Contractors who finish large indoor walls need to spray putty and paint and sand them without scaffolding. This work is heavy and dusty, and much of it is overhead. They need a self-driving wall spraying and sanding robot that runs without a mains cable, carries its own paint and works its way along a wall strip by strip. One operator moves it between rooms through ordinary site doorways and goods lifts. People work nearby, so it must detect them and stop, and it needs an emergency stop.

The sites are indoors at 0 to 40 °C, with putty dust, paint splashes, ramps and cable ridges. Walls are uneven, and the sanding force must stay even across them. The operator must be able to take out the paint vessel and empty the dust without tools. Paint and dust hoses may be fitted at the site.

| Need | Target or limit |
|---|---|
| Yearly volume | 100 |
| Wall height finished | up to 4.5 m |
| Doorway to pass | 1,000 mm wide, 2,000 mm high |
| Length of the base | at most 1,350 mm |
| Mass | at most 850 kg |
| Load on the tool face, tool included | 10 kg |
| Tool face | ISO 9409-1-50-4-M6 |
| Running time | 6 h at a mean draw of 1.6 kW |
| Electrical system | 48 V nominal |
| Paint on board | at least 50 L |
| Sanding force | 60 to 130 N over at least 15 mm of unevenness |
| Ground | 10° ramps, 30 mm ridges |
| Travel speed | at least 0.4 m/s |

---

**From a 2 m doorway to a 4.5 m wall**

The sanding pad is 358 mm across and can sit 130 mm above the first wrist axis. To sand at 4.5 m, that axis must reach 4,500 − 179 − 130 = 4,191 mm. Folded, everything must pass under 2,000 mm. The arm's links are 970 and 893 mm, 1,863 mm in all.

| Choice | Option | Outcome |
|---|---|---|
| Height | Fixed pedestal, shoulder at 1,896 mm | Links must total over 2,295 mm. Load, head and wrist, about 24 kg, move out 0.43 m and add 101 N m at the shoulder. Rejected |
| | One lift stage of 700 mm | Shoulder rises only to about 2,325 mm. The wrist must be about 1,865 mm above it, so even an arm stretched straight up, with no reach to the wall, falls short. Rejected |
| | Two stages of 700 mm | Shoulder rises from 1,631 to 3,031 mm. Chosen |
| Travel | Two driven wheels and castors | Each new strip needs a turn on a 1.5 m circle beside the wall. Rejected |
| | Roller wheels | Putty packs the rollers, and ridges meet small rollers. Rejected |
| | Four steered, driven wheels | Rolls sideways without turning the body. Chosen |
| Wall contact | Rigid head, force from the arm alone | Any position error becomes force at once. Rejected |
| | Sprung head | 5 mm of error changes the force by 12 N. Chosen |

With the lift up, the wrist needs only 1,160 mm of rise, so the arm stays bent and can still reach out to the wall.

**A lift that carries a leaning load**

Three nested aluminium tubes run on size 20 profile rails. Each stage has a rack and a 75 N m gearmotor. On a 20 mm pitch radius that gives 75 / 0.020 = 3.75 kN, and I rate it at 3 kN. Even 150 kg of moving parts weighs only 1.5 kN.

Bending matters more. With 10 kg added to the head and the arm level, I estimate 620 N m at the shoulder. The carriages stand 184 mm apart on two rails, so each takes 620 / 0.184 / 2 = 1.7 kN, against a 10.3 kN rating. Blocks with buffers end the travel 5 mm beyond each end of the stroke.

**Joints sized by the level arm**

Each joint has a hollow strain wave reducer, a frameless motor and a brake, so the leads run inside the arm.

| Joint | Needed | Rated / peak | Brake at the output |
|---|---|---|---|
| J2 shoulder | about 620 N m, 10 kg on top of the head (estimate) | 580 / 840 | 6 × 160 = 960 |
| J3 elbow | about 277 N m, same case (estimate) | 280 / 480 | 3 × 160 = 480 |
| J4 wrist | 10 × 9.81 × 0.395 = 39, plus 118 × 0.13 = 15 from the pad | 55 / 105 | 1 × 100 = 100 |

J1 is vertical and uses the same unit as J2. J5 and J6 use J4's.

The 110 × 5 mm upper tube sees 17 MPa at its pin holes from 620 N m, or about 50 MPa at the hole's edge with a concentration factor of 3. The size therefore comes from stiffness and the joint diameters.

**Even pressure on an uneven wall**

The head slides 20 mm on three guide rods. Its three springs have 1.3 mm wire, a 14.7 mm mean diameter and 10 coils, which gives about 0.8 N/mm each. Squeezed by 30 to 50 mm, they press with about 71 to 118 N. A sensor reads the travel and so the springs' force.

At mid travel the pad needs about 0.5 × 95 × 0.119 = 5.7 N m, and its direct motor gives 6.7 N m. At full squeeze the need is 7.0 N m, which the motor can give only for short periods. Suction under the shroud raises both needs.

**Wheels, ramps and ridges**

- **Ramp:** 745 × 9.81 × sin 10° × 0.1375 / 4 = 44 N m a wheel, against 130 N m rated. A full barrel adds about 11 % here and at the ridge.
- **Ridge:** a 275 mm tyre meets a 30 mm ridge with a lever of 86 mm, so 1,827 N × 0.086 = 157 N m, against a 300 N m peak. The other wheels must help by pushing.
- **Steering:** each wheel turns on a self-locking worm slewing drive.
- **Tipping:** on a level floor, with the wheels turned for sideways travel, the half track is 255 mm. The robot's weight holds 745 × 9.81 × 0.255 = 1,860 N m against the arm's 620 N m, if the centre of mass lies midway, which has to be worked out. On a 10° ramp the same case tips once the centre of mass is above (1,860 − 620) / (7,308 × tan 10°) = 0.96 m, so the safety controller's tilt sensor must stop the robot where a slope begins unless the lift is down and the arm folded, and keep them so. A safe signal of their positions isn't in the model yet.

**Paint, dust and energy**

The barrel is 380 mm inside and 498 mm high, or 56 L. It stands low at the back and slides out there. The pump sits on a table above it, and the dust bin is a drawer behind the right door. Three battery packs, 92 kg together, hang under the frame, where their weight helps against tipping. They hold 200 Ah × 51.2 V = 10.2 kWh.

**Shapes that suit a hundred a year**

| Pieces | Material | Process, and what it asks |
|---|---|---|
| Frame tubes and plates | S235 | Sawn and laser-cut, welded; flat parts, tapped before welding |
| Cabinet, deck, battery boxes | S235 sheet, mostly 2 mm | Laser, bend, weld; straight bends and open corners |
| Column, stage, ram | 6063-T6 | Extruded; constant section with the column's cable duct built in, seats milled for rails and racks |
| Joint housings, elbow | A356 | Sand cast round one core; only the open ends are machined |
| Motor cans; output flanges and rotor shafts | 6061-T6; 7075-T6 | Turned |
| Arm tubes | 6061-T6 | Drawn tube, bonded and pinned |
| Joint caps | PA12 | Nylon powder printing; domed, without a mould |
| Racks; pinions | 42CrMo4; 16MnCr5 | Milled; hobbed; both hardened |
| Barrel | 304 | Laser-cut, rolled and welded |
| Head shroud | 5052-H32 | Spun; a round dish |

Motors, reducers, rails, bearings, slewing drives, batteries, pump, extractor, scanners and most electronics are bought.

**Cables that turn, lift and come apart**

Wheel cables drop through the hollow slewing rings. The arm's supply hangs in a cable chain behind the column, then becomes three loose leads from board to board through the joints, so each can twist alone. A coiled cord in an upright tube feeds the upper lift motor. Paint and dust hoses stay outside the arm and are clipped on for work.

**Order of building and service**

The frame gets its drives, scanners, battery boxes and complete wheel modules first. The pump table and cabinet follow, then pump and barrel from behind. The nested lift is lowered into its cradle, and the arm goes on last.

The pump's filter lies right behind a hatch on four thumb screws. For cleaning the barrel, this hatch and the filler cap come off first, then the rear cover with four more thumb screws. Then the barrel is drained, its hoses are pulled off by hand, and two more thumb screws free it.

**Check against the brief**

| Target | Verdict |
|---|---|
| 100 a year | Met by the processes above; their special tools are casting patterns, three extrusion dies and a spinning mandrel |
| 4.5 m wall | Reach met: 1,160 mm of wrist rise needed, 1,863 mm of links. Under a ceiling at 4.5 m the 420 mm shroud keeps the pad 31 mm short; the buyer has yet to say if that strip may be done by hand |
| Doorway 1,000 × 2,000 mm | Met: 932 mm over the safety edges, about 1,735 mm high folded |
| Base length | Met: 1,203 of 1,350 mm |
| Goods lift | Not shown: 1,203 + 430 = 1,633 mm long with the head folded, about 830 kg full; the buyer must give the lifts' sizes and loads |
| Mass | To be weighed full: 745 kg empty, about 830 kg with 56 L of putty at 1.5 kg/L; larger packs make that about 845 kg and load the wheels 2 % more, with their boxes, a swinging axle, the added scanners and the site's hoses still to add. Filling only 50 L saves 9 kg |
| 10 kg on the tool face | To be tested: the head is estimated at 9 kg, and J2 then needs about 450 of its 580 N m, J4 about 54 of its 55 |
| Tool face | Met: four M6 on a 50 mm circle, 31.5 mm recess, 6 mm pin |
| 6 h at 1.6 kW | Missed once the packs age: new, and drained almost fully, they last 10.2 / 1.6 = 6.4 h, but at 90 % only 10.2 × 0.9 / 1.6 = 5.7 h |
| 48 V system | Met: 51.2 V packs |
| 50 L paint | Met: 56 L |
| 60 to 130 N over 15 mm | The springs alone give 71 to 118 N over 20 mm. Suction under the shroud adds about 14 N per 100 Pa; it must be worked out, and bled off before the sum passes 130 N |
| 10° ramp | Torque met: 49 of 130 N m a wheel with a full barrel; the slope lock is still to come |
| 30 mm ridge | To be tested once the wheels can follow the ground: depends on grip |
| 0.4 m/s | Met: 0.5 m/s |
| Stops for people; emergency stop | Two scanners, safety edges, a stop button and a radio stop are fitted; stopping is to be tested. Scanners and edges sit about 0.5 m up and miss anyone lying on the floor, so lower scanners are needed. The side edge is 26 mm deep and leads the door handles by 14 mm, where a 12 mm one would only stand level with them |
| 0 to 40 °C, dust and splashes | To be tested; the 6 h must be worked out at 0 °C too, where the packs give less |
| Barrel and dust out without tools | Met: thumb screws, hoses that come off by hand, and a drawer. The barrel must be drained first, as 56 L of paint is too heavy to lift |

These weak spots stay open until the changes named are made:

- With 10 kg on top of the head, the level arm exceeds J2's rated torque, though not its peak. J3 and J4 have no real margin. Unless J2 gets a larger unit, head and load may weigh only 10 kg together, which is all that the brief asks. J4's sum must take in the wrist's own weight; above 55 N m it needs a larger unit too.
- The battery margin is about 7 %, and ageing will use it up. The packs must hold at least 12 kWh, which adds about 16 kg and needs side boxes that reach about 80 mm further out. There they lie under the side rails and cover screws of the deck and the cabinet, so new places for these screws and a new way for the packs' leads have to be worked out. The packs must be replaced once aged to 90 %, when 12 × 0.9 = 10.8 kWh still covers the 9.6 kWh of 6 h; at 80 % they would end the day empty.
- The wheels have no springs, so one can lift on a twisted floor. One that climbs a ridge alone can carry half the weight and need 3,654 × 0.086 = 314 N m, over its peak. One axle must be made to swing, and to lock before the lift rises or the arm reaches out, since a free one can halve the robot's hold against tipping.
- Folded, the head leads the base by about 430 mm, beyond the safety edge. The scanners' stop field must therefore reach the full stopping distance beyond the head, not just the base, whether the robot rolls forwards, sideways or turns. Beside a wall the fields are narrowed, so the head needs a safety edge of its own.
- The head cannot tilt. The wrist must square it to the wall, and the foam pad takes up the rest. One wall sensor can't read the angle at once, so two more must be added, with inputs for them, as both of the head driver's are in use.

The model that follows still has the 10.2 kWh packs and none of the other changes that must be made. Release waits until all of them are made, and until the stop field and the slope lock are set and tested.

design.py (build123d, millimetres) builds the pieces and their assembly, and ends with product, the parts list, where each made piece names the folder of its shop programs. Its other words: bodies: what moves as one, the first standing still; joins: how the copies of a body hold; joints: a tree, each at 0 in the pose drawn; stops: copies that meet at the end of a range; couples: gears, screws, belts and cables; rolls: how it runs on the floor; springs: their two ends; cables: drawn only; order: each copy with the way it comes from, and how far; show: about six seconds of the product at work; along: threaded on before the wire is fixed; yearly: how many are made in a year; spec: the ratings, loads, sizes and flows of such a product; drives: what moves each axis; tools: tool points with their payload; tolerances: datums, sizes and fits that matter, by piece. Part 1 of 6:

FILE: design.py
"""Wall spraying and sanding robot: four steered wheels, a two-stage lift, a six-axis arm and a floating sanding head."""
import math
from types import SimpleNamespace

from build123d import *


# Screws
CLEAR = {3: 3.4, 4: 4.5, 5: 5.5, 6: 6.6, 8: 9, 10: 11, 12: 13.5}
PITCH = {3: 0.5, 4: 0.7, 5: 0.8, 6: 1, 8: 1.25, 10: 1.5, 12: 1.75}
HEAD = {3: 5.5, 4: 7, 5: 8.5, 6: 10, 8: 13, 10: 16, 12: 18}  # ISO 4762
BUTTON = {3: 5.7, 4: 7.6, 5: 9.5, 6: 10.5, 8: 14}  # ISO 7380
CLINCH = {4: (5.4, 7.9, 2), 6: (8.7, 11, 4)}  # hole, outside, height
SINK = 2.24  # ISO 10642 head, in diameters
EDGE = 0.5  # lead-in on turned edges
SLIP = 0.04  # off the shaft of a pilot
PILOT = 0.1  # off the shaft, in a milled seat
BOND = 0.06  # off the shaft of a bonded seat
TIGHT = 0.01  # under a bearing's pressed ring
SHEET = 2
TONGUE_T, LOCK_PLAY = 4, 0.8  # a lock's tongue, and its play behind the keeper

# Frame; the front is -y and the robot's left is +x
FRAME_X, FRAME_Y, FRAME_Z = 383, 529, 462
TUBE_W, TUBE_H, TUBE_WALL, TUBE_R = 50, 60, 6, 9
CORNER_CUT = 64  # behind each scanner
TOP_T = 8
FLOOR_Z = FRAME_Z + TUBE_H + TOP_T  # deck and cabinet stand here
BODY_X, BODY_FRONT, BODY_REAR = 441, -567, 554
BODY_MID = (BODY_FRONT + BODY_REAR) / 2
NOTCH_X, NOTCH_Y = 341, 477  # of the scanners' corners, from the body's middle
AXLE_X, AXLE_Y, AXLE_T = 426, (320, 570), 10
NOSE, NOSE_R = 15, 35  # the top plate carries the safety edge so far beyond the body at both ends
BUMPER_H, BUMPER_SIDE, BUMPER_END, BUMPER_R = 14, 26, 26, 50  # the safety edge: height, depth along the side and across the end, corner
STEER_X, STEER_Y = 255, 438
BOX_Y, BOX_HALF, BOX_X, BOX_Z, BOX_EAR = -115, 135, (120, 318), 206, 45  # side battery boxes
MEMBER_Y = (BOX_Y - 176, BOX_Y + 176)
CRADLE_X, CRADLE_T, CRADLE_Z = 102, 8, (300, 312)
REAR_BOX_X, REAR_BOX_Y, REAR_BOX_Z, REAR_BOX_T = 339, (54, 238), 210, 3
THUMB_SPOTS = [(-70, 12), (70, 12)]  # from the middle of the main battery's foot
BOX_VENTS = [(-92, 243), (-33, 243), (26, 261), (85, 261)]
BOX_DOOR_X, BOX_DOOR_Z, BOX_LOCK, BOX_HINGES = 345, (198, 457), (70, 326), (249, 407)
SIDE_BATTERY, MAIN_BATTERY = (180, 236, 228), (666, 176, 228)
PACK_SOCKET, PACK_PLUG, PACK_FUSE, POLE_PITCH = (40, 12), (48, 30, 36), (22, 58, 28), 15  # thread and length; diameter, height and reach; cartridge and thread
SERVO_DRIVE, DRIVE_THREADS, DRIVE_SPOTS = (130, 84, 36), [(-45, 0), (45, 0)], [(-105, 420), (105, 420)]
SCANNERS = [(-396, -538, 45), (396, 520, 225)]
SCANNER_Z = (464, 502, 560)
DECK_Z, HOOD_X, HOOD_Y, HOOD_Z = 579, (-448, -343), (-595, -485), (499, 655)
POST_D = 14
DECK_POSTS = [(-400, -380), (400, -380), (-400, 20), (400, -230)]  # screwed from below
DECK_RESTS = [(-200, -160), (0, -290), (-150, -510), (150, -510)]  # these only stand on the frame
DECK_SLOT = (CRADLE_X, 112)  # open to the back, so that the deck comes off past the column
CABINET_FEET = [(400, -130), (400, 130), (400, 380), (-400, 130), (-400, 535)]
BARREL_AT, BARREL_D, BARREL_H, BARREL_T = (-100, 345), 383, 498, 1.5  # 56 litres; it slides out at the back
BARREL_EARS, BARREL_HANDLES, HANDLE_Z = (20, 150), (45, 225), 900
RIM_SEAL, SEAL_SQUEEZE, LID_SKIRT = 2, 0.4, 14  # the rubber on the barrel's rim, and the lid's skirt that grips it
DRAIN_ANGLE, DRAIN_Z, DRAIN_PIPE = 42, 556, (33.7, 27.3, 35)  # the barrel's drain, behind the rear cover
VALVE_LONG, VALVE_BALL, VALVE_BORE = 74, 40, 25
G1 = (33.249, 2.309, 16)  # ISO 228: diameter, pitch, length
BIN_X, BIN_Y, BIN_Z, BIN_T, BIN_MOUTH = (-410, -305), (160, 505), (569, 1046), 1.5, (-345, 217)  # 16 litres of dust
SHELF_X, SHELF_T, BAY_DRAIN = (BIN_X[0], -346), 3, (-400, 300)
TABLE_X, TABLE_Y, TABLE_Z, TABLE_T = (-305, 140), (92, 330), 1056, 4
FLOOR_HOLES = [(-220, -40), (250, -40), (265, 130), (185, 345)]  # cables of the three batteries and of the rear drives

# Wheel modules; x runs from the steering axis out to the wheel
TYRE_D, TYRE_W, RIM_D, RIM_W, WHEEL_X, TREAD_BLOCKS = 275, 76, 230, 78, 100, 32
AXLE_Z = TYRE_D / 2
SLEW_D, SLEW_Z, SLEW_RING, WORM_Y, WORM_Z, WORM_RATIO = 165, 369, (160, 354, 364), -95, 413, 62
POST_TUBE, POST_PCD, POST_Z, RIB_T = (60, 6), 130, (252, 262, 348), 8  # under the foot, over it, under the flange
BRACKET_X, BRACKET_HALF, BRACKET_T, BRACKET_LOW = (-72, 32), 70, 12, 94
WHEEL_BEARING, BEARING_X, HUB_X, HUB_PCD = (40, 80, 30.2), 48, (41, 86, 98, 104), 86  # 3208, double row
HUB_CLIP, HOUSING_CLIP = (37.5, 1.85, 1.75), (83.5, 2.65, 2.5)  # DIN 471 and DIN 472: the groove's diameter and width, and the clip's thickness
GEAR_PCD, GEAR_SHAFT = 100, 20
# Corner, place, which way the worm lies, and where the wheel points as drawn
MODULES = [("front right", -STEER_X, -STEER_Y, 0, 172), ("front left", STEER_X, -STEER_Y, 180, 18), ("rear right", -STEER_X, STEER_Y, 0, 187), ("rear left", STEER_X, STEER_Y, 180, -3)]

# Cabinet
CABINET_LEFT_Y, CABINET_RIGHT_Y, CABINET_Z, KNEE_Z, BROW_Y = -180, 80, 1413, 958, -77
PARTITION_X, PARTITION_T, FOOT_X = 150, 3, 386
STEP_Y, LEDGE_Z, EAVE_Y, EAVE_Z = 337, 1167, 439, 1380
LEFT_DOOR, RIGHT_DOOR, DOOR_GAP = (-91, 455, 560, 1193), (115, 525, 567, 1135, 305, 1384), 2.5
DOORS = {"Left": (1, LEFT_DOOR[0], (660, 1090), (405, 928), LEFT_DOOR[1]), "Right": (-1, RIGHT_DOOR[0], (670, 1280), (477, 973), RIGHT_DOOR[1])}  # side, hinged edge, hinges, lock, free edge
GUTTER_DEEP, GUTTER_HINGE, GUTTER_MARGIN = 28, (21, 52), 15  # behind the left door: it passes round the hinges, and its lip stands so far inside the opening
DOOR_SEAL, DOOR_SEAL_GAP = (14, 8), 5
COVER_X, COVER_TOP, HATCH_Z, EAVE_LIP = (SHEET + 1 - BODY_X, PARTITION_X - 1), 1200, (1172, 1376), 1325  # the right back and the hatch over it come off
COVER_RAIL, COVER_RAIL_Z, COVER_LEVELS, HATCH_LEVELS = (40, 3), 610, (660, 1100), (1187, 1340)
LIGHT_BAR, LIDAR_AT, ANTENNA_AT, PORTS = (294, 714, 146, 20), (-385, 395), (-385, 280), [(-292, 1382), (-246, 1382)]
STOP_AT, RESET_AT, ISOLATOR_AT, CHARGE_AT, FAN_AT, OUTLET_AT = (220, 1310), (220, 1240), (320, 900), (385, 900), (345, 1290), (285, 640)  # on the back
RELEASE_KEY_AT, RELEASE_AT = (290, 1140), (220, 1140)  # on the back
FILLER_AT, FILLER_D, SUCTION_AT, RETURN_AT, SUCTION_Z = (-100, 445), 170, (30, 425), (-215, 385), 1105
FRONT_ENTRY = (255, 553)  # cables from under the deck
# Seals where cables enter the electrical bay: the hole, and each cable's place and diameter
ENTRIES = {"Pack": (40, {1: (0, POLE_PITCH / 2, 12), -1: (0, -POLE_PITCH / 2, 12)}),
           "Rear": (40, {"feed": (0, 7, 11), "bus": (-6, -7, 5), "release": (7, -6, 4)}),
           "Front": (32, {"feed": (7, 0, 11), "bus": (-3, 8, 5), "release": (-3, -8, 4), "scanner": (-10, 2, 6), "edge": (-10, -6, 3)}),
           "Low": (40, {1: (-7, -7, 12), -1: (7, -7, 12), "feed": (0, 10, 9), "bus": (-11, 8, 5), "release": (11, 8, 4)}),
           "High": (40, {"pump": (-9, -5, 14), "arm": (-3, 10, 13), "extractor": (5, -12, 8), "lidar": (11, 8, 6), "antenna": (13, -3, 4), "pressure": (4, 0, 4)})}
PANEL_AT, PANEL_HALF, PANEL_DEPTH, PANEL_T = (215, 950), (245, 320), 32, 5  # the electrical plate
BOARD_AT, BOARD_SIZE = (140, -70), (100, 70)
# On the electrical plate: size, fins, place, grams, what is bought
UNITS = {"Computer": ((200, 150, 60), 9, (-118, 220), 2400, "fanless industrial computer 24 V 60 W, with one Ethernet and one EtherCAT master port"),
         "Arm controller": ((200, 150, 70), 9, (118, 220), 3200, "six-axis arm controller 48 V 60 A, EtherCAT, with brake resistor and 24 V brake release input"),
         "Pump drive": ((200, 120, 80), 7, (-118, 60), 2600, "brushless motor drive 48 V 60 A, EtherCAT, safe torque off"),
         "Converter": ((160, 100, 45), 6, (118, 70), 1100, "DC converter 48 V to 24 V 25 A, which cuts off under 46 V"),
         "Safety controller": ((110, 100, 60), 0, (-163, -80), 600, "two-channel safety controller 24 V with tilt sensor, monitored reset and FSoE master on EtherCAT"),
         "Network switch": ((100, 70, 30), 0, (-20, -80), 350, "Ethernet switch with wireless client 24 V 8 W"),
         "Main fuse": ((90, 40, 40), 0, (-173, -180), 250, "fuse 200 A 80 V in its holder"),
         "Contactor": ((60, 60, 70), 0, (-50, -190), 600, "DC contactor 200 A 80 V with precharge and mirror contact, coil 24 V 0.3 A"),
         "Busbar block": ((100, 50, 45), 0, (168, -190), 700, "two-pole fused distribution block 200 A"),
         "Branch fuses": ((70, 40, 40), 0, (118, -265), 200, "two fuses, 25 A and 80 A, 80 V, in their holder"),
         "Charge contactor": ((50, 50, 60), 0, (18, -270), 300, "DC contactor 100 A 80 V, coil 24 V 0.2 A"),
         "Control fuses": ((120, 36, 40), 0, (118, -8), 180, "eight-way fused distribution block 24 V, 2 A to 6 A"),
         "Stop receiver": ((50, 70, 40), 0, (205, -270), 200, "receiver of a radio emergency stop, two channels, 24 V 3 W"),
         "Extractor drive": ((140, 80, 40), 5, (-118, -265), 700, "brushless motor drive 48 V 25 A, EtherCAT, safe torque off"),
         "Bus junction": ((130, 44, 40), 0, (145, -136), 400, "eight-port EtherCAT junction 24 V 5 W"),
         "Release module": ((100, 36, 40), 0, (-20, -138), 200, "brake release relay module 24 V 6 A, nine channels"),
         "Supply diodes": ((70, 24, 30), 0, (-160, -145), 120, "OR-ing diode module 80 V 20 A, two fused inputs")}

# Lift; x and y from the column's axis
COLUMN, COLUMN_TOP, COLUMN_PORT = (100, 110), 1341, (84, 103)
STAGE, RAM, RAM_PORT, STAGE_Z, STROKE = (67, 78), (42, 45), (31, 34), 325, 700
RAIL_Y, RAIL_Z, RAIL_HOLES, BLOCK_Z, BLOCK_LONG, BLOCK_H = 62, (345, 1321), (413, 120, 8), (1096, 1280), 70, 28  # size 20 profile rails
SEAT, RAIL_SEAT, RACK_PAD = 1, 20.1, 8  # rails and racks lie in milled seats: their depth, a rail's groove, and the stage's pad as extruded
STOP_BLOCK, STOP_SINK, BUFFER, OVERRUN = (20, 26), 8.5, (10, 6), 5  # the stroke lies so far from the buffers at both ends
DUCT_X, DUCT_Y = -75, (4, 36)  # the column's closed way for the cables
MODULE, PINION_TEETH, PINION_W, BACKLASH = 2, 20, 14, 0.15
SPLINE, PINION_Z = (6, 18, 22, 5), 10  # ISO 14: teeth, minor and major diameter, width; the shaft's shoulder
RACK_W, RACK_BACK, RACK_GAPS, RACK_LONG, RACK_MESH = 16, 23, 59, 750, 56
LIFT_MOTORS = ((-COLUMN[0], -68, 1257), (-STAGE[0], 6, 1308))
DRIVE_BOX_X, DRIVE_BOX_Y, DRIVE_BOX_Z = (-304, -231, -COLUMN[0]), (-173, -45), (937, 1047, 1257)
SHIM_T = 1  # under every carriage, picked from 0.5 to 1.5 to suit the extrusions
MOUTH_PLAY, STAGE_CAP_SPOTS = 3, (63, 45)
CORD_AT, CORD_D, CORD_COIL, CORD_TURNS, CORD_WELL = (-179, -80), 7, 35, 37, 60  # the upper lift's coiled cord, and the tube that it stands in
CHAIN_X, CHAIN_Y, CHAIN_H, CHAIN_R, CHAIN_PITCH, CHAIN_END = (-420, 41), (-20, 74), 42, 100, 26, 1310

# Arm
COLUMN_Y = -146
ARM_PLATE_Z, ARM_PLATE_T = 1380, 12
BASE_D, BASE_FOOT, BASE_H, BASE_PCD, BASE_SINK = 242, 24, 123, 210, 11
BASE_NOTCH = (37, -28, 12)  # half width, top, corner
UPPER_ARM, FOREARM = 970, 893
UPPER_TUBE, FORE_TUBE = (110, 5), (90, 3)
ELBOW_OFFSET, ELBOW_END_D, ELBOW_REACH, ELBOW_SOCKET, SOCKET_PIN = 92, 124, 100, 46, 16
SHOULDER_LEAN, FOREARM_LEAN, WRIST_TURN = 24.1, 6.4, 92
SEAM, BAND_T, CAN_FLANGE, CAST_WALL, CAST_R, CAP_WALL = 1, 1.5, 4, 6, 2.5, 2.5
GASKET_T, CAP_GAP = 3, 2  # foam, squeezed by a third
LIP_T, LIP_PLAY, LIP_DEEP = 2, 0.9, 4  # the lip that centres a cap in the cast bore
CAP_ROWS = [(1, 0, 1), (0.99, 0.36, 0.7), (0.95, 0.66, 0.45), (0.86, 0.86, 0.31), (0.73, 0.95, 0.26), (0.59, 0.985, 0.25), (0.45, 1, 0.25)]  # shares of the diameter, the rise and the slant
SINK_UNDER = 0.3
SHRUNK, MOTOR_RING_SHRUNK = 0.02, 0.03  # off the ground bores of the output's and the motor's encoder ring
BRAKE_KEY, KEY_DEPTHS, KEY_RISE = (2, 10), (1.2, 1), 8  # DIN 6885 A: side and length; its depth in shaft and hub; its middle over the can's back
TUBE_PRESS = 0.04  # of a cable tube in its flange
TUBE_BOND = 0.6  # off a plug in a drawn tube, for the adhesive
LEAD_BEND = 3.2  # a lead's bend radius, in diameters
PHASES, BRAKE_LEAD, BUS_IN, READER = (-43, -33, -23), 33, 225, 150  # angles round a joint's board
# A joint's z runs from its mouth to its cap, and its branch points along x
LARGE = SimpleNamespace(
    name="Large", d=168, branch=164, height=106, reach=116, top=101, high=86, slant=16, blend=22, mouth=160, spigot=146, recess=122, land=140, skirt=15, radial=(5, 16, 12), dowels=(8, 16, (0, 90, 180, 300)),
    size=40, ratio=160, web=8, out_z=22, flange=(158, 11), ring=(144, 12, 6, 30), body=(120, 30), nose=132, output=(116, 100, 8, 8, 20), pilot=52, way=30, hub=(90, 5, 81, 4, 10),
    can=(128, 123), motor=(115, 50, 6.5, 87, 72), wall=9, bearing=(40, 52, 7), brake=(100, 22, 90, 4, 30), encoder=(56, 5), tube=(28, 22), steady=(25, 32, 4), board=(110, 15, 10), seal=(162, 5), lead=5.5,
    torque=8.2, hold=6, amps=(50, 75, 60), rated=580, peak=840, speed=90, grams=(5900, 1470, 680, 900))
MEDIUM = SimpleNamespace(
    name="Medium", d=146, branch=140, height=84, reach=112, top=90, high=78, slant=16, blend=18, mouth=138, spigot=124, recess=102, land=120, skirt=15, radial=(5, 16, 8), dowels=(6, 16, (0, 135)),
    size=32, ratio=160, web=8, out_z=19, flange=(136, 9), ring=(125, 12, 5, 25), body=(104, 26), nose=104, output=(88, 70, 8, 6, 16), pilot=42, way=25, hub=(68, 4, 60, 4, 10),
    can=(112, 94), motor=(85, 23, 5.5, 63, 51), wall=8, bearing=(35, 47, 7), brake=(84, 20, 74, 4, 25), encoder=(46, 5), tube=(22, 17), steady=(20, 27, 4), board=(100, 20, 8), seal=(140, 5), lead=4.2,
    torque=2.4, hold=3, amps=(20, 40, 60), rated=280, peak=480, speed=120, grams=(3200, 460, 180, 560))
SMALL = SimpleNamespace(
    name="Small", d=94, branch=90, height=64, reach=66, top=62, high=49, slant=16, blend=7, mouth=87, spigot=78, recess=58, land=72, skirt=13, radial=(4, 12, 6), dowels=(5, 12, (0, 120)),
    size=20, ratio=100, web=6, out_z=17, flange=(86, 6), ring=(77, 8, 4, 20), body=(62, 16), nose=62, output=(52, 42, 8, 4, 12), pilot=32, way=20, hub=(46, 3, 40, 3, 8),
    can=(67, 67), motor=(60, 16, 4, 42, 33), wall=7, bearing=(25, 37, 7), brake=(62, 14, 54, 3, 20), encoder=(36, 4), tube=(18, 13), steady=(15, 21, 4), board=(66, 15, 5), seal=(89, 4), lead=4.2,
    torque=0.8, hold=1, amps=(8, 16, 50), rated=55, peak=105, speed=180, grams=(800, 170, 60, 210))
for j in (LARGE, MEDIUM, SMALL):  # the stack along each joint
    j.wide = j.d - 2 * (CAST_WALL if j.d > 100 else 4.5)
    j.seat = j.web + j.out_z
    j.shoulder = j.seat + CAN_FLANGE
    j.thread = j.ring[3] - j.flange[1] - CAN_FLANGE + 2
    j.room = j.shoulder + j.thread
    j.input = j.seat + j.body[1] + 3
    j.stack = j.input + j.hub[1] + j.hub[3] + 1 + j.motor[2]
    j.end = j.stack + j.motor[1] + j.motor[2] + 1.5
    j.back = j.end + j.wall
    j.rings = (j.back + j.brake[1] + 1.5, j.back + j.brake[1] + 3 + j.encoder[1])
    j.steady_z = j.rings[0] + j.encoder[1] - j.steady[2]
    j.rim, j.guide = j.board[0] / 2 - 1, j.tube[0] + 8
    j.board_z = j.back + j.brake[1] + j.board[1]
    j.post_z = j.board_z + 1.6 + j.board[2]
    j.cap_z = j.height + j.top
    j.cap_screw = 16 if j.cap_z - j.post_z > 20 else 8 if j.cap_z - j.post_z > 12 else 6
    j.cap_plane = Plane(origin=(0, 0, j.height + j.high - j.d / 2 * math.tan(math.radians(j.slant))), x_dir=(1, 0, math.tan(math.radians(j.slant))), z_dir=(-math.tan(math.radians(j.slant)), 0, 1))
    j.socket = Plane(origin=(j.reach, 0, j.height), x_dir=(0, 0, -1), z_dir=(1, 0, 0)).location
# Plugs that end the tubes: joint, tube, collar diameter, its height, where the tube begins, bonded length, floor of the recess
PLUGS = {"Shoulder": (LARGE, UPPER_TUBE, 172, 10, 15, 55, 2), "Elbow": (MEDIUM, UPPER_TUBE, 136, 1.5, 3, 50, -4), "Wrist": (SMALL, FORE_TUBE, 93, 8, 10, 40, 6)}
TUBE_PINS = {"Shoulder": (8, 12), "Elbow": (8, 12), "Wrist": (6, 10), "Socket": (6, 20)}  # two across each bond, flush and painted over
TOOL_FLANGE = (88, 42, 63, 48)  # ISO 9409-1-50-4-M6 on its face
ISO_PCD, ISO_RECESS, ISO_PIN, TOOL_WAY = 50, 31.5, 6, 12

# Sanding head; its z runs out from the wrist's mouth
CARRIER_T, CARRIER = 12, (58, 82)  # plate: distance to the long sides and to the cut corners
ROD_D, ROD_R, ROD_Z, ROD_THREAD, FLOAT = 10, 62, (108, 208), 13, 20
ROD_SOCKET, ROD_BORE, ROD_SEAT = (24, 4, 13, 15), 10.04, 8.1  # hardened: flange and its thickness, neck and its length; the bores round the rod and under its shoulder
BUSH, BUSH_FLANGE = (19, 55), (40, 25, 6, 29)  # LMHC10LUU; its flange's length, width and thickness, and its screws' pitch
STEM, STEM_Z, STEM_HOLES = 30, (60, ROD_Z[0] + (BUSH[1] + BUSH_FLANGE[2]) / 2), (76, 101)
HEAD_SPRING = (16, 1.3, 10, 75)  # outside, wire, coils, free length: the three press with 71 to 118 N
BACK_Z, BACK_T, BACK_PLATE = ROD_Z[1] + ROD_SOCKET[1], 10, (80, 112)
SHROUD_D, SHROUD_FLAT, SHROUD_LEDGE, SHROUD_Z = 420, 170, 360, (222, 304, 321)
PAD_D, PAD_Z = 358, (312, 316, 331)
BRUSH_Z = (312, 332)  # its bristles stand just proud of the pad
SANDER_MOTOR, SANDER_BEARING, SPINDLE_HOLLOW = (115, 40, 6.5, 87, 72), (40, 52, 7), (25, 58)
SANDER_D, SANDER_WAIST, SANDER_PCD, SANDER_Z = 136, 124, 126, (224, 235, 243, 292, 303)  # back, floor, stack, cover, front
GUN_ANGLE, GUN_R, GUN_ARM = 233, 228, (42, 8)
SENSOR_ANGLE, SENSOR_R = 189, 193
SPIGOT_ANGLE, SPIGOT_R, SPIGOT_D = 290, 132, (32, 25, 22)  # hose, hole, bore
SANDER_DRIVER, DRIVER_ANGLE, DRIVER_R = (56, 30, 20), 240, 63

# ---------------------------------------------------------------- features

ADD, CUT = Mode.ADD, Mode.SUBTRACT
AXES = {"x": (0, 90, 0), "y": (-90, 0, 0), "z": (0, 0, 0)}
FLATS = {"x": Plane.YZ, "y": Plane.XZ, "z": Plane.XY}
MIDDLE = [(0, 0)]
UP, DOWN, LEFT, RIGHT, BACK, FRONT = (0, 0, 1), (0, 0, -1), (1, 0, 0), (-1, 0, 0), (0, 1, 0), (0, -1, 0)


def polar(r, angle):
    return r * math.cos(math.radians(angle)), r * math.sin(math.radians(angle))


def circle_of(pcd, count, start=0.0):
    return [polar(pcd / 2, start + k * 360 / count) for k in range(count)]


def corners(a, b, about=(0, 0)):
    return [(about[0] + i * a, about[1] + k * b) for i in (-1, 1) for k in (-1, 1)]


def point(axis, spot, level):
    """A spot is (y, z) across x, (x, z) across y and (x, y) across z."""
    return {"x": (level, *spot), "y": (spot[0], level, spot[1]), "z": (*spot, level)}[axis]


def block(x0, x1, y0, y1, z0, z1, mode=ADD):
    with Locations(((x0 + x1) / 2, (y0 + y1) / 2, (z0 + z1) / 2)):
        Box(abs(x1 - x0), abs(y1 - y0), abs(z1 - z0), mode=mode)


def rod(d, start, end, spots=MIDDLE, axis="z", mode=ADD):
    with Locations(*[point(axis, spot, (start + end) / 2) for spot in spots]):
        Cylinder(d / 2, abs(end - start), rotation=AXES[axis], mode=mode)


def bore(d, start, end, spots=MIDDLE, axis="z"):
    rod(d, start, end, spots, axis, CUT)


def tapped(m, start, end, spots, axis="z"):
    """A blind thread from start to end, with the tap drill three pitches deeper."""
    bore(m, start, end, spots, axis)
    bore(round(m - PITCH[m], 1), start, end + math.copysign(3 * PITCH[m], end - start), spots, axis)


def countersunk(m, depth, places, under=0.0):
    """Holes for ISO 10642 heads, into -z of each place; the head's top lies so far under it."""
    rise = (SINK * m - CLEAR[m]) / 2
    with Locations(*[place * Pos(0, 0, -under - rise) for place in places]):
        Cone(CLEAR[m] / 2, SINK * m / 2 + under + 0.2, rise + under + 0.2, align=(Align.CENTER, Align.CENTER, Align.MIN), mode=CUT)
    with Locations(*[place * Pos(0, 0, -depth / 2) for place in places]):
        Cylinder(CLEAR[m] / 2, depth, mode=CUT)


def outline(points):
    """A face through the corners (u, v), or (u, v, radius) where it is rounded."""
    ends = []
    for before, here, after in zip(points[-1:] + points[:-1], points, points[1:] + points[:1]):
        at = Vector(*here[:2])
        if len(here) < 3 or not here[2]:
            ends.append((at, None, at))
            continue
        back, on = (Vector(*before[:2]) - at).normalized(), (Vector(*after[:2]) - at).normalized()
        half = math.radians(back.get_angle(on)) / 2
        leg = here[2] / math.tan(half)
        ends.append((at + back * leg, at + (back + on).normalized() * (here[2] / math.sin(half) - here[2]), at + on * leg))
    edges = []
    for (start, mid, end), following in zip(ends, ends[1:] + ends[:1]):
        if mid is not None:
            edges.append(Edge.make_three_point_arc(start, mid, end))
        if (following[0] - end).length > 1e-6:
            edges.append(Edge.make_line(end, following[0]))
    return Face(Wire(edges))


def oblong(u0, u1, v0, v1, radius=0.0):
    return outline([(u0, v0, radius), (u1, v0, radius), (u1, v1, radius), (u0, v1, radius)])


def clipped(a, b, corner):
    """A rectangle of half sizes a and b with its corners cut off."""
    return outline([(a, b - corner), (a - corner, b), (corner - a, b), (-a, b - corner), (-a, corner - b), (corner - a, -b), (a - corner, -b), (a, corner - b)])


def strip(points, thick=SHEET):
    """The edge of a bent sheet: one face runs through the points and the metal lies on their left. A third number is an inside radius other than the thickness."""
    near, far = [], []
    for k, here in enumerate(points):
        at = Vector(*here[:2])
        ways = [(Vector(*b[:2]) - Vector(*a[:2])).normalized() for a, b in zip(points[max(k - 1, 0):k + 1], points[max(k - 1, 0) + 1:k + 2])]
        left = [Vector(-way.Y, way.X) for way in ways]
        mean = (left[0] + left[-1]).normalized()
        across = at + mean * (thick / mean.dot(left[0]))
        inside = here[2] if len(here) > 2 else thick
        radii = (0, 0) if len(ways) < 2 else (inside + thick, inside) if ways[0].cross(ways[1]).Z > 0 else (inside, inside + thick)
        near.append((at.X, at.Y, radii[0]))
        far.append((across.X, across.Y, radii[1]))
    return outline(near + far[::-1])


def prism(face, start, end, axis="z", mode=ADD):
    way = Vector(point(axis, (0, 0), 1))
    extrude((FLATS[axis] * face).moved(Location(way * start)), end - start, dir=way, mode=mode)


def lathe(points, edge=EDGE, mode=ADD):
    """Revolves the corners (diameter, z) about z, and breaks the square outside edges that have no radius as a third number."""
    points = [(p[0] / 2, *p[1:]) for p in points]
    sense = sum(a[0] * b[1] - b[0] * a[1] for a, b in zip(points, points[1:] + points[:1]))
    broken = []
    for before, here, after in zip(points[-1:] + points[:-1], points, points[1:] + points[:1]):
        at = Vector(*here[:2])
        back, on = Vector(*before[:2]) - at, Vector(*after[:2]) - at
        square = abs(back.normalized().dot(on.normalized())) < 1e-6 and on.cross(back).Z * sense > 0
        if edge and square and len(here) < 3 and here[0] and min(back.length, on.length) > 2.9 * edge:
            broken += [tuple(at + way.normalized() * edge)[:2] for way in (back, on)]
        else:
            broken.append(here)
    revolve(Plane.XZ * outline(broken), Axis.Z, mode=mode)


def sleeve(outer, inner, z0, z1, edge=0.0):
    lathe([(inner, z0), (outer, z0), (outer, z1), (inner, z1)], edge)


def facing(at, way, along=None):
    return Plane(origin=at, z_dir=way, x_dir=along).location


def seats(spots, level, axis="z", sense=1):
    """Places for screws whose heads lie at that level and look along the axis, or against it."""
    return [facing(point(axis, spot, level), point(axis, (0, 0), sense)) for spot in spots]


def female(m, spots, start, end, axis="z"):
    return [{"male": False, "d": m, "pitch": PITCH[m], "from": list(point(axis, spot, start)), "to": list(point(axis, spot, end))} for spot in spots]


# ---------------------------------------------------------------- standard parts


def shank(m, length, start=0.0):
    lathe([(0, start), (m, start), (m, 0.1 * m - length), (0.8 * m, -length), (0, -length)], 0)


def socket_in(across, top, depth):
    prism(outline(circle_of(across * 2 / math.sqrt(3), 6)), top - depth, top, mode=CUT)


def make_cap_screw(m, length):
    with BuildPart() as screw:
        lathe([(0, 0), (HEAD[m], 0), (HEAD[m], 0.9 * m), (0.9 * HEAD[m], m), (0, m)], 0)
        shank(m, length)
        socket_in({3: 2.5, 4: 3, 5: 4, 6: 5, 8: 6, 10: 8, 12: 10}[m], m, 0.55 * m)
    return screw.part


def make_button_screw(m, length):
    with BuildPart() as screw:
        lathe([(0, 0), (BUTTON[m], 0), (BUTTON[m], 0.08 * m), (0.82 * BUTTON[m], 0.33 * m), (0.8 * m, 0.55 * m), (0, 0.55 * m)], 0)
        shank(m, length)
        socket_in({3: 2, 4: 2.5, 5: 3, 6: 4, 8: 5}[m], 0.55 * m, 0.35 * m)
    return screw.part


def make_countersunk_screw(m, length):
    with BuildPart() as screw:
        lathe([(0, 0), (SINK * m, 0), (m, -0.62 * m), (0, -0.62 * m)], 0)
        shank(m, length, -0.62 * m)
        socket_in({4: 2.5, 5: 3, 6: 4, 8: 5}[m], 0, 0.45 * m)
    return screw.part


def make_standoff(m, length):
    with BuildPart() as standoff:
        prism(outline(circle_of({3: 5.5, 4: 7}[m] * 2 / math.sqrt(3), 6)), 0, length)
        rod(m, -6, 0)
        bore(m, length - min(length - 0.5, 7), length)
    return standoff.part


def make_clinch_nut(m):
    hole, outside, high = CLINCH[m]
    with BuildPart() as nut:
        lathe([(m, -0.9), (hole, -0.9), (hole, 0), (outside, 0), (outside, high), (m, high)], 0)
    return nut.part


def make_ball_race(size, outer):
    inside, outside, wide = size
    with BuildPart() as race:
        if outer:
            sleeve(outside, inside + 0.34 * (outside - inside), 0, wide, 0.3)
            for z in (0, wide):  # the shields stand back
                bore(outside - 0.3 * (outside - inside), z - 0.3, z + 0.3)
        else:
            sleeve(inside + 0.32 * (outside - inside), inside, 0, wide, 0.3)
    return race.part


def make_panel_nut(d):
    with BuildPart() as nut:
        prism(outline(circle_of(d + (9 if d > 12 else 7.6), 6)), 0, 5)
        bore(d, 0, 5)
    return nut.part


def make_thumb_screw(m, length):
    neck, high = {5: (7.5, 11.5), 6: (10, 15)}[m]
    with BuildPart() as screw:  # DIN 464
        lathe([(0, 0), (2 * m, 0), (2 * m, neck), (4 * m, neck), (4 * m, high), (0, high)])
        shank(m, length)
    return screw.part


def make_grommet(hole, long):
    moulded = hole + min(0.02 * hole, 1.2)
    with BuildPart() as sleeve_:  # drawn as moulded, a little over its hole
        lathe([(hole - 4, -long), (hole - 1, -long), (moulded, 1 - long), (moulded, 0), (hole + 6, 0), (hole + 6, 1.5), (hole - 4, 1.5)], 0)
    return sleeve_.part


def make_cable_bush(hole, way):
    with BuildPart() as bush:  # drawn as moulded, 2 % over its hole
        lathe([(way, -8), (hole - 0.5, -8), (1.02 * hole, -7), (1.02 * hole, 0), (hole + 5, 0), (hole + 5, 2), (way, 2)], 0)
    return bush.part


def make_entry_seal(kind):
    hole, ways = ENTRIES[kind]
    with BuildPart() as seal:  # drawn as moulded, 6 % over its hole
        lathe([(0, -8), (hole - 0.5, -8), (1.06 * hole, -5), (1.06 * hole, 0), (hole + 6, 0), (hole + 6, 2), (0, 2)], 0)
        for u, v, d in ways.values():
            bore(d, -8, 2, [(u, v)])
    return seal.part


def make_pin(d, length):
    with BuildPart() as pin:
        lathe([(0, 0), (d, 0), (d, length), (0, length)], d / 10)
    return pin.part


def key_outline():
    side, long = BRAKE_KEY
    with BuildSketch() as slot:
        SlotOverall(long, side, rotation=90)
    return slot.face()


def make_brake_key():
    with BuildPart() as key:  # lies along z, its foot on x = 0
        prism(key_outline(), 0, BRAKE_KEY[0], "x")
    return key.part


def make_spacer(outer, inner, length):
    with BuildPart() as spacer:
        sleeve(outer, inner, 0, length)
    return spacer.part


def make_floor_plug(hole):
    with BuildPart() as plug:  # drawn as moulded, 2 % over its hole
        lathe([(0, -TOP_T), (hole - 1, -TOP_T), (1.02 * hole, 1 - TOP_T), (1.02 * hole, 0), (0, 0)], 0)
    return plug.part


def make_grease_nipple():
    with BuildPart() as nipple:
        rod(6, -5.5, 0)
        prism(outline(circle_of(7 * 2 / math.sqrt(3), 6)), 0, 3)
        lathe([(0, 3), (4.8, 3), (4.8, 6.5), (6.5, 8, 0.8), (4.5, 10.5), (0, 10.5)], 0)
    return nipple.part


def case_holes(size):
    return [(-size[0] / 2 - 6, 0), (size[0] / 2 + 6, 0)]


def make_case(size, fins=0, threads=()):
    """An enclosed electrical unit with its terminal strip on top, on two ears or with threads in its base."""
    long, wide, high = size
    with BuildPart() as case:
        prism(oblong(-long / 2, long / 2, -wide / 2, wide / 2, 3), 0, high - 6)
        if threads:
            bore(5, 0, 10, threads)
        else:
            prism(oblong(-long / 2 - 12, long / 2 + 12, -12, 12, 3), 0, 3)
            bore(CLEAR[5], 0, 3, case_holes(size))
        block(8 - long / 2, long / 2 - 8, 4 - wide / 2, 16 - wide / 2, high - 6, high)
        for k in range(fins):
            y = 24 - wide / 2 + k * (wide - 30) / max(fins - 1, 1)
            block(4 - long / 2, long / 2 - 4, y - 1, y + 1, high - 6, high)
    return case.part


# ---------------------------------------------------------------- frame

SLEW_SPOTS = corners(54, 31)
BOX_EAR_X = (BOX_X[0] + 30, BOX_X[1] - 30)
REAR_BOX_SPOTS = [80, 210]
REAR_AXES = [(-STEER_X, STEER_Y), (STEER_X, STEER_Y)]
LEG_PITCH = TABLE_X[1] - TABLE_X[0] - TABLE_T
TABLE_FEET = [(x, y) for x in (TABLE_X[1] - 26 - LEG_PITCH, TABLE_X[1] - 26) for y in (TABLE_Y[0] + 25, TABLE_Y[1] - 25)]
BARREL_FEET = [polar(BARREL_D / 2 + 22, angle) for angle in BARREL_EARS]
SCANNER_FEET, EDGE_LEAD = [(72, -12), (72, 12)], (41, -34)


def shifted(spots, by):
    return [(x + by[0], y + by[1]) for x, y in spots]


def turned_spots(spots, angle):
    return [tuple((Rot(0, 0, angle) * Pos(*spot)).position)[:2] for spot in spots]


def scanner_feet(x, y, angle):
    return shifted(turned_spots(SCANNER_FEET, angle), (x, y))


def slew_screws():
    return [spot for axis in REAR_AXES for spot in shifted(SLEW_SPOTS, axis)]


def frame_tube(x0, x1):
    prism(oblong(-TUBE_W / 2, TUBE_W / 2, 0, TUBE_H, TUBE_R), x0, x1, "x")
    prism(oblong(TUBE_WALL - TUBE_W / 2, TUBE_W / 2 - TUBE_WALL, TUBE_WALL, TUBE_H - TUBE_WALL, TUBE_R - TUBE_WALL), x0, x1, "x", CUT)


def make_side_rail():
    with BuildPart() as rail:  # lies along x, its outside toward +y
        frame_tube(CORNER_CUT - FRAME_Y, FRAME_Y)
        split(bisect_by=Plane(origin=(FRAME_Y - TUBE_W / 2, 0, 0), z_dir=(1, -1, 0)), keep=Keep.BOTTOM)
        bore(6, 0, TUBE_WALL, [(side * y, 0) for y in REAR_BOX_SPOTS for side in (-1, 1)])
    return rail.part


def make_end_rail():
    with BuildPart() as rail:
        frame_tube(-FRAME_X, FRAME_X - CORNER_CUT)
        split(bisect_by=Plane(origin=(TUBE_W / 2 - FRAME_X, 0, 0), z_dir=(-1, -1, 0)), keep=Keep.BOTTOM)
    return rail.part


def make_cross_member():
    with BuildPart() as member:
        frame_tube(TUBE_W - FRAME_X, FRAME_X - TUBE_W)
        bore(6, 0, TUBE_WALL, [(side * x, 11) for x in BOX_EAR_X for side in (-1, 1)])
    return member.part


def make_corner_plate():
    with BuildPart() as plate:
        block(-46, 46, 0, TUBE_H, 0, 4)
    return plate.part


def make_top_plate():
    x, front, rear = BODY_X - 1, BODY_FRONT - NOSE, BODY_REAR + NOSE
    with BuildPart() as plate:
        prism(outline([(-NOTCH_X, front), (x, front, NOSE_R), (x, BODY_MID + NOTCH_Y), (NOTCH_X, BODY_MID + NOTCH_Y, 4), (NOTCH_X, rear), (-x, rear, NOSE_R), (-x, BODY_MID - NOTCH_Y), (-NOTCH_X, BODY_MID - NOTCH_Y, 4)]), 0, TOP_T)
        prism(oblong(-CRADLE_X, CRADLE_X, COLUMN_Y - 113, COLUMN_Y + 113, 4), 0, TOP_T, mode=CUT)
        prism(oblong(-322, 322, -479, -372, 4), 0, TOP_T, mode=CUT)  # window over the front drives
        bore(22, 0, TOP_T, slew_screws())  # plugged, so that nothing drips from the barrel's bay on the rear drives
        bore(40, 0, TOP_T, FLOOR_HOLES + REAR_AXES)
        bore(20, 0, TOP_T, [BAY_DRAIN])
        bore(CLEAR[6], 0, TOP_T, DECK_POSTS + CABINET_FEET)
        bore(6, 0, TOP_T, TABLE_FEET + shifted(BARREL_FEET, BARREL_AT))
        bore(5, 0, TOP_T, [spot for scanner in SCANNERS for spot in scanner_feet(*scanner)])
    return plate.part


def make_axle_plate():
    with BuildPart() as plate:
        prism(oblong(-AXLE_X, AXLE_X, *AXLE_Y, 12), 0, AXLE_T)
        bore(30, 0, AXLE_T, REAR_AXES + [(0, STEER_Y)])
        bore(CLEAR[10], 0, AXLE_T, slew_screws())
        bore(14, 0, AXLE_T, [(-400, 380), (400, 380), CABINET_FEET[-1]])  # for the driver
        bore(CLEAR[5], 0, AXLE_T, [spot for at in DRIVE_SPOTS for spot in shifted(DRIVE_THREADS, at)])
    return plate.part


def make_cradle_cheek():
    with BuildPart() as cheek:
        front, rear, top = MEMBER_Y[0] + TUBE_W / 2, MEMBER_Y[1] - TUBE_W / 2, FRAME_Z + TUBE_H
        prism(outline([(front, CRADLE_Z[0]), (COLUMN_Y + 120, CRADLE_Z[0]), (rear, FRAME_Z), (rear, top), (front, top)]), 0, CRADLE_T)
    return cheek.part


def make_cradle_front():
    with BuildPart() as plate:
        block(-CRADLE_X, CRADLE_X, CRADLE_Z[1], FRAME_Z, 0, 4)
    return plate.part


def make_cradle_floor():
    with BuildPart() as plate:
        block(-CRADLE_X, CRADLE_X, -120, 120, 0, CRADLE_Z[1] - CRADLE_Z[0])
        bore(CLEAR[8], 0, 20, corners(*COLUMN_PORT))
        bore(60, 0, 20)
    return plate.part


def make_bumper():
    x, front = BODY_X - 1, BODY_FRONT - NOSE - BODY_MID
    with BuildPart() as bumper:
        prism(outline([(x, NOTCH_Y), (x, front, NOSE_R), (-NOTCH_X, front), (-NOTCH_X, front - BUMPER_END), (x + BUMPER_SIDE, front - BUMPER_END, BUMPER_R), (x + BUMPER_SIDE, NOTCH_Y)]), -BUMPER_H, 0)
        fillet([edge for edge in bumper.edges().filter_by(Plane.XY) if edge.length > 2 * BUMPER_END and (edge.center().X > x + 1 or edge.center().Y < front - 1)], 6)
    return bumper.part


# ---------------------------------------------------------------- battery boxes


def battery_spots(size):
    return corners(size[0] / 2 - 25, size[1] / 2 - 25)


# Each pack's socket and fuse; a side pack has both behind its door
SIDE_PORTS = [facing((SIDE_BATTERY[0] / 2, 80, z), LEFT, UP) for z in (177, 117)]
MAIN_PORTS = [facing((x, 54, MAIN_BATTERY[2]), UP, LEFT) for x in (140, 60)]


def make_battery(size, ports, bosses=()):
    long, wide, high = size
    with BuildPart() as pack:
        prism(oblong(-long / 2, long / 2, -wide / 2, wide / 2, 6), 0, high)
        with Locations(ports[0]):  # the contacts lie deeper than a finger reaches
            rod(PACK_SOCKET[0], 0, PACK_SOCKET[1])
            bore(8, -6, PACK_SOCKET[1], [(0, -9), (0, 9)])
        with Locations(ports[1]):
            bore(PACK_FUSE[2], -12, 0)
            bore(PACK_FUSE[0] + 1, -PACK_FUSE[1] - 1, 0)
        bore(6, 0, 12, battery_spots(size))
        if not bosses:  # a side battery is drawn out by its handle
            prism(outline([(long / 2, -45), (long / 2 + 30, -45, 10), (long / 2 + 30, 45, 10), (long / 2, 45)]), high - 63, high - 43)
            prism(outline([(long / 2, -39), (long / 2 + 25, -39, 5), (long / 2 + 25, 39, 5), (long / 2, 39)]), high - 63, high - 43, mode=CUT)
        for spot in bosses:
            rod(16, REAR_BOX_T - REAR_BOX_X, -long / 2, [spot], "x")
            bore(5, REAR_BOX_T - REAR_BOX_X, 15 - REAR_BOX_X, [spot], "x")
    return pack.part


def make_pack_plug():
    d, high, reach = PACK_PLUG
    with BuildPart() as plug:  # angled, its leads toward x; its loose collar is drawn in one with it
        lathe([(0, PACK_SOCKET[1]), (PACK_SOCKET[0], PACK_SOCKET[1]), (PACK_SOCKET[0], 3), (d, 3), (d, high, 3), (0, high)], 0)
        prism(oblong(-POLE_PITCH - 1, POLE_PITCH + 1, high - 16, high, 4), 0, reach, "x")
    return plug.part


def make_pack_fuse():
    d, long, thread = PACK_FUSE
    with BuildPart() as fuse:  # in its screw cap
        lathe([(0, -long), (d, -long), (d, -9), (thread, -9), (thread, 0), (thread + 8, 0), (thread + 8, 12, 2), (0, 12)], 0)
    return fuse.part


SIDE_BATTERY_X = BOX_X[0] + 6 + SIDE_BATTERY[0] / 2


def make_side_box():
    with BuildPart() as box:
        prism(strip([(BOX_X[0], FRAME_Z - 4), (BOX_X[0], BOX_Z), (BOX_X[1], BOX_Z)]), SHEET - BOX_HALF, BOX_HALF - SHEET, "y")
        bore(CLEAR[6], BOX_Z, BOX_Z + SHEET, shifted(battery_spots(SIDE_BATTERY), (SIDE_BATTERY_X, 0)))
        bore(4, BOX_X[0], BOX_X[0] + SHEET, [(-y, z) for y, z in BOX_VENTS], "x")
    return box.part


def make_side_box_wall():
    top = FRAME_Z - SHEET
    with BuildPart() as wall:
        prism(strip([(BOX_HALF, BOX_Z), (BOX_HALF, top), (BOX_HALF + BOX_EAR, top)]), *BOX_X, "x")
        bore(CLEAR[6], top, FRAME_Z, [(x, BOX_HALF + 30) for x in BOX_EAR_X])
    return wall.part


def make_box_door():
    with BuildPart() as door:
        prism(strip([(BOX_X[1], -BOX_HALF), (BOX_DOOR_X, -BOX_HALF), (BOX_DOOR_X, BOX_HALF), (BOX_X[1] + 1, BOX_HALF)]), *BOX_DOOR_Z)
        bore(22.3, BOX_DOOR_X - SHEET, BOX_DOOR_X, [(-BOX_LOCK[0], BOX_LOCK[1])], "x")
    return door.part


def make_lock_keeper():
    with BuildPart() as keeper:
        prism(oblong(0, 13, -30, 30), 0, SHEET)
    return keeper.part


def make_butt_hinge_fixed():
    with BuildPart() as leaf:  # about its pin, the leaves on y = -4
        rod(7, -21, -7.2)
        rod(7, 7.2, 21)
        rod(3.5, -21, 21)
        block(-16, -4, -4, -2, -21, 21)
        for side in (-1, 1):
            block(-4, -1, -4, -2, side * 7.2, side * 21)
    return leaf.part


def make_butt_hinge_leaf():
    with BuildPart() as leaf:
        rod(7, -7, 7)
        block(4, 16, -4, -2, -21, 21)
        block(1, 4, -4, -2, -7, 7)
        bore(3.6, -7, 7)
    return leaf.part


def lock_square(z):
    block(-4, 4, -4, 4, z - TONGUE_T, z)
    bore(5, z - TONGUE_T, z + 6)


CAM_GRIP = BOX_DOOR_X - BOX_X[1] + SHEET + LOCK_PLAY


def make_cam_lock_barrel():
    with BuildPart() as barrel:
        lathe([(14.2, -29), (22, -29), (22, 0), (32, 0), (32, 3), (27, 9), (14.2, 9)], 0)
    return barrel.part


def make_cam_lock_spindle():
    with BuildPart() as spindle:
        rod(14, -CAM_GRIP, 6)
        block(-4, 4, -4, 4, 6, 9)
        lock_square(-CAM_GRIP)
    return spindle.part


def make_lock_tongue():
    with BuildPart() as tongue:
        prism(outline([(-11, -13, 8), (60, -9, 4), (60, 9, 4), (-11, 13, 8)]), 0, TONGUE_T)
        block(-4.1, 4.1, -4.1, 4.1, 0, TONGUE_T, CUT)
    return tongue.part


def make_ramped_tongue():
    with BuildPart() as tongue:  # its leading edge draws the door onto its seal
        add(make_lock_tongue())
        prism(outline([(-12, 0.2), (2, TONGUE_T), (-12, TONGUE_T)]), 22, 60, "x", CUT)
    return tongue.part


REAR_BOX_MID, REAR_BOX_FLOOR = sum(REAR_BOX_Y) / 2, REAR_BOX_Z + REAR_BOX_T


def make_rear_box():
    top = FRAME_Z - REAR_BOX_T
    with BuildPart() as box:
        prism(strip([(-FRAME_X + 5, top), (-REAR_BOX_X, top), (-REAR_BOX_X, REAR_BOX_Z), (REAR_BOX_X, REAR_BOX_Z), (REAR_BOX_X, top), (FRAME_X - 5, top)], REAR_BOX_T), *REAR_BOX_Y, "y")
        bore(CLEAR[6], top, FRAME_Z, [(side * (FRAME_X - TUBE_W / 2), y) for y in REAR_BOX_SPOTS for side in (-1, 1)])
        bore(CLEAR[6], REAR_BOX_Z, REAR_BOX_FLOOR, shifted(battery_spots(MAIN_BATTERY), (0, REAR_BOX_MID)))
        bore(CLEAR[5], -REAR_BOX_X, REAR_BOX_T - REAR_BOX_X, shifted(THUMB_SPOTS, (REAR_BOX_MID, REAR_BOX_FLOOR)), "x")
    return box.part


def make_rear_box_wall():
    x = REAR_BOX_X - REAR_BOX_T
    with BuildPart() as wall:
        prism(outline([(-x, REAR_BOX_FLOOR, 3.5), (x, REAR_BOX_FLOOR, 3.5), (x, FRAME_Z - 6), (-x, FRAME_Z - 6)]), 0, SHEET)
    return wall.part

# ---------------------------------------------------------------- scanners and deck


def make_laser_scanner():
    low, waist, top = SCANNER_Z
    with BuildPart() as scanner:
        lathe([(0, low), (38, low), (48, waist), (56, waist), (56, top), (0, top)], 0)
        bore(4, top - 8, top, [(0, -16), (0, 16)])
    return scanner.part


def make_scanner_bracket():
    top = SCANNER_Z[2]
    with BuildPart() as bracket:
        prism(strip([(-14, top), (48, top), (48, FLOOR_Z), (84, FLOOR_Z)]), -23, 23, "y")
        bore(CLEAR[4], top, top + SHEET, [(0, -16), (0, 16)])
        bore(CLEAR[5], FLOOR_Z, FLOOR_Z + SHEET, SCANNER_FEET)
    return bracket.part


def make_scanner_seal():
    (x, y, angle), x1, y0, y1 = SCANNERS[1], BODY_X - SHEET, BODY_MID + NOTCH_Y, BODY_REAR - SHEET
    with BuildPart() as seal:  # closes the electrical bay's floor round the rear scanner
        prism(outline([(NOTCH_X, y0, 4), (SCANNER_WALL_X - 1, y0), (SCANNER_WALL_X - 1, SKIRT_Y + SHEET), (x1, SKIRT_Y + SHEET), (x1, y1), (NOTCH_X, y1)]), 0, TOP_T)
        bore(50, 0, TOP_T, [(x, y)])  # as cut, before the scanner widens it
        (u, v), = shifted(turned_spots([EDGE_LEAD], angle), (x, y))
        prism(oblong(NOTCH_X - 5, u + 1.5, v - 1.5, v + 1.5, 1), 0, TOP_T, mode=CUT)  # the safety edge's lead is laid in
    return seal.part


def make_deck():
    x, (half, ahead) = BODY_X, DECK_SLOT
    with BuildPart() as deck:
        prism(outline([(HOOD_X[1], BODY_FRONT), (x, BODY_FRONT, 20), (x, CABINET_LEFT_Y - 1), (half, CABINET_LEFT_Y - 1), (half, COLUMN_Y - ahead, 4), (-half, COLUMN_Y - ahead, 4),
                       (-half, CABINET_RIGHT_Y - 1), (-x, CABINET_RIGHT_Y - 1), (-x, HOOD_Y[1]), (HOOD_X[1], HOOD_Y[1])]), 0, SHEET)
    return deck.part


def make_deck_filler():
    half, behind = DECK_SLOT
    with BuildPart() as filler:  # the cabinet's share of the deck, beside and behind the column
        prism(outline([(half, CABINET_LEFT_Y), (PARTITION_X, CABINET_LEFT_Y), (PARTITION_X, CABINET_RIGHT_Y), (1 - half, CABINET_RIGHT_Y), (1 - half, COLUMN_Y + behind), (half, COLUMN_Y + behind, 4)]), 0, SHEET)
    return filler.part


def make_deck_front_skirt():
    with BuildPart() as skirt:
        prism(strip([(HOOD_X[1], BODY_FRONT), (BODY_X, BODY_FRONT, 20 - SHEET), (BODY_X, CABINET_LEFT_Y - 1)]), FLOOR_Z, DECK_Z - SHEET)
    return skirt.part


def make_deck_side_skirt():
    with BuildPart() as skirt:
        block(HOOD_Y[1], CABINET_RIGHT_Y - 1, FLOOR_Z, DECK_Z - SHEET, 0, SHEET)
    return skirt.part


def post(length):
    rod(POST_D, 0, length)
    tapped(6, 0, 14, MIDDLE)


def make_deck_post():
    with BuildPart() as part:
        post(DECK_Z - SHEET - FLOOR_Z)
    return part.part


def make_hood_front():
    with BuildPart() as hood:
        prism(strip([(HOOD_X[0], HOOD_Y[1]), (HOOD_X[0], HOOD_Y[0], 48), (HOOD_X[1], HOOD_Y[0])]), HOOD_Z[0], HOOD_Z[1] - SHEET)
    return hood.part


def make_hood_back():
    with BuildPart() as hood:
        prism(strip([(HOOD_X[1], HOOD_Y[0] + SHEET), (HOOD_X[1], HOOD_Y[1]), (HOOD_X[0] + SHEET, HOOD_Y[1])]), HOOD_Z[0], HOOD_Z[1] - SHEET)
        block(-392, 0, -542, 0, 0, DECK_Z - 12, CUT)  # over the frame and the scanner's bracket
    return hood.part


def make_hood_top():
    with BuildPart() as lid:
        prism(outline([(HOOD_X[0], HOOD_Y[0], 50), (HOOD_X[1], HOOD_Y[0]), (HOOD_X[1], HOOD_Y[1], 4), (HOOD_X[0], HOOD_Y[1])]), 0, SHEET)
    return lid.part


# ---------------------------------------------------------------- wheel modules

SERVO_SPOTS = circle_of(70, 4, 45)
POST_SPOTS, FOOT_SPOTS, GEAR_SPOTS = circle_of(POST_PCD, 8, 22.5), corners(22, 38), circle_of(GEAR_PCD, 4, 45)
FOOT_PINS = [(-36, 20), (36, -20)]  # they take the steering torque
SLEW_CAP_SPOTS, NIPPLE_SPOTS, NIPPLE_Y = corners(26, 26, (WORM_Y, WORM_Z)), [(-50, WORM_Z), (0, WORM_Z), (52, WORM_Z)], WORM_Y - 34
SPACER_Z, SPACER_T = (-11, -124, -228), 3


def servo_frame(size, notch):
    """A square motor frame with its corners relieved for the screws."""
    half, inner = size / 2, size / 2 - notch
    return outline([tuple((Rot(0, 0, angle) * Pos(*at)).position)[:2] for angle in range(0, 360, 90) for at in ((half, inner), (inner, inner), (inner, half))])


def make_slew_drive_housing():
    worm, top = [(WORM_Y, WORM_Z)], FRAME_Z - AXLE_T
    with BuildPart() as housing:
        rod(SLEW_D, SLEW_Z, top)
        for x0, x1 in ((-81, -33), (40, 76)):
            block(x0, x1, WORM_Y - 33, WORM_Y + 45, WORM_Z - 33, WORM_Z + 33)
        rod(60, -33, 40, worm, "x")
        rod(34, -84, -81, worm, "x")  # the end cap's collar
        rod(10, NIPPLE_Y, WORM_Y - 25, NIPPLE_SPOTS, "y")
        bore(6, NIPPLE_Y, NIPPLE_Y + 8, NIPPLE_SPOTS, "y")
        bore(6, -81, -66, SLEW_CAP_SPOTS, "x")
        bore(4, -81, -76, shifted(circle_of(46, 4), worm[0]), "x")
        lathe([(0, SLEW_Z), (121, SLEW_Z), (121, WORM_Z - 22.5), (152, WORM_Z - 22.5), (152, WORM_Z + 22.5), (32, WORM_Z + 22.5), (32, top), (0, top)], 0, CUT)
        bore(39, -72, 76, worm, "x")
        bore(28, -84, -72, worm, "x")
        bore(50, 72, 76, worm, "x")
        bore(10, top - 13, top, SLEW_SPOTS)
        bore(5, 64, 76, shifted(SERVO_SPOTS, worm[0]), "x")
    return housing.part


def make_slew_drive_ring():
    d, low, high = SLEW_RING
    with BuildPart() as ring:
        lathe([(40, low), (d, low), (d, high), (120, high), (120, WORM_Z - 22), (151, WORM_Z - 22), (151, WORM_Z + 22), (40, WORM_Z + 22)])
        bore(8, low, high, POST_SPOTS)
    return ring.part


def make_slew_drive_worm():
    with BuildPart() as worm:  # along z, from the motor's face
        rod(38, 6, 147.5)
        prism(outline(circle_of(16, 6)), 147.5, 158)
        bore(14, 6, 32)
        block(0, 9.3, -2.5, 2.5, 6, 32, CUT)
    return worm.part


def make_steering_gearmotor():
    with BuildPart() as motor:  # its shaft along z, its plugs toward x
        rod(50 - SLIP, 0, 3)
        prism(clipped(30, 30, 2), -8, 0)
        for z0, z1, size in ((-52, -11, 60), (-121, -99, 60), (-225, -124, 57), (-251, -228, 60)):
            prism(servo_frame(size, size / 2 - 20), z0, z1)
        rod(54, -251, -8)
        for z in (-205, -240):
            block(28, 35, -10, 10, z - 11, z + 11)
        bore(CLEAR[5], -8, 0, SERVO_SPOTS)
        bore(14.2, -30, 3)
    return motor.part


def make_steering_spacer():
    with BuildPart() as spacer:  # the bare plates between gearbox, motor and encoder
        prism(servo_frame(60, 10), 0, SPACER_T)
        bore(54, 0, SPACER_T)
    return spacer.part


def keyed_shaft(d, z0, z1, key, k0, k1):
    rod(d, z0, z1)
    block(0, d / 2 + 0.36 * key, -key / 2, key / 2, k0, k1)


def make_steering_shaft():
    with BuildPart() as shaft:
        keyed_shaft(14, -29.8, 30, 5, 8, 28)
    return shaft.part


def make_post_flange():
    with BuildPart() as flange:
        sleeve(152, 40, 0, SLEW_RING[1] - POST_Z[2])
        bore(CLEAR[8], 0, 10, POST_SPOTS)
    return flange.part


def make_post_tube():
    with BuildPart() as tube:
        sleeve(POST_TUBE[0], POST_TUBE[0] - 2 * POST_TUBE[1], *POST_Z[1:])
    return tube.part


def make_post_rib():
    r, high = POST_TUBE[0] / 2, POST_Z[2] - POST_Z[1]
    with BuildPart() as rib:
        with BuildSketch():
            with BuildLine():
                Polyline((43, 0), (r, 0), (r, high), (76, high), (76, high - 12))
                RadiusArc((76, high - 12), (43, 0), -85)
            make_face()
        extrude(amount=RIB_T)
    return rib.part


def make_post_foot():
    with BuildPart() as foot:
        prism(oblong(-44, 44, -48, 48, 4), 0, POST_Z[1] - POST_Z[0])
        bore(30, 0, 10)
        bore(8, 0, 10, FOOT_SPOTS)
        bore(6, 0, 10, FOOT_PINS)
    return foot.part


def make_bracket_top():
    with BuildPart() as plate:
        prism(oblong(BRACKET_X[0], BRACKET_X[1] + BRACKET_T, -BRACKET_HALF - 4, BRACKET_HALF + 4, 3), 0, BRACKET_T)
        bore(30, 0, BRACKET_T)
        bore(CLEAR[8], 0, BRACKET_T, FOOT_SPOTS)
        bore(6, 0, BRACKET_T, FOOT_PINS)
    return plate.part
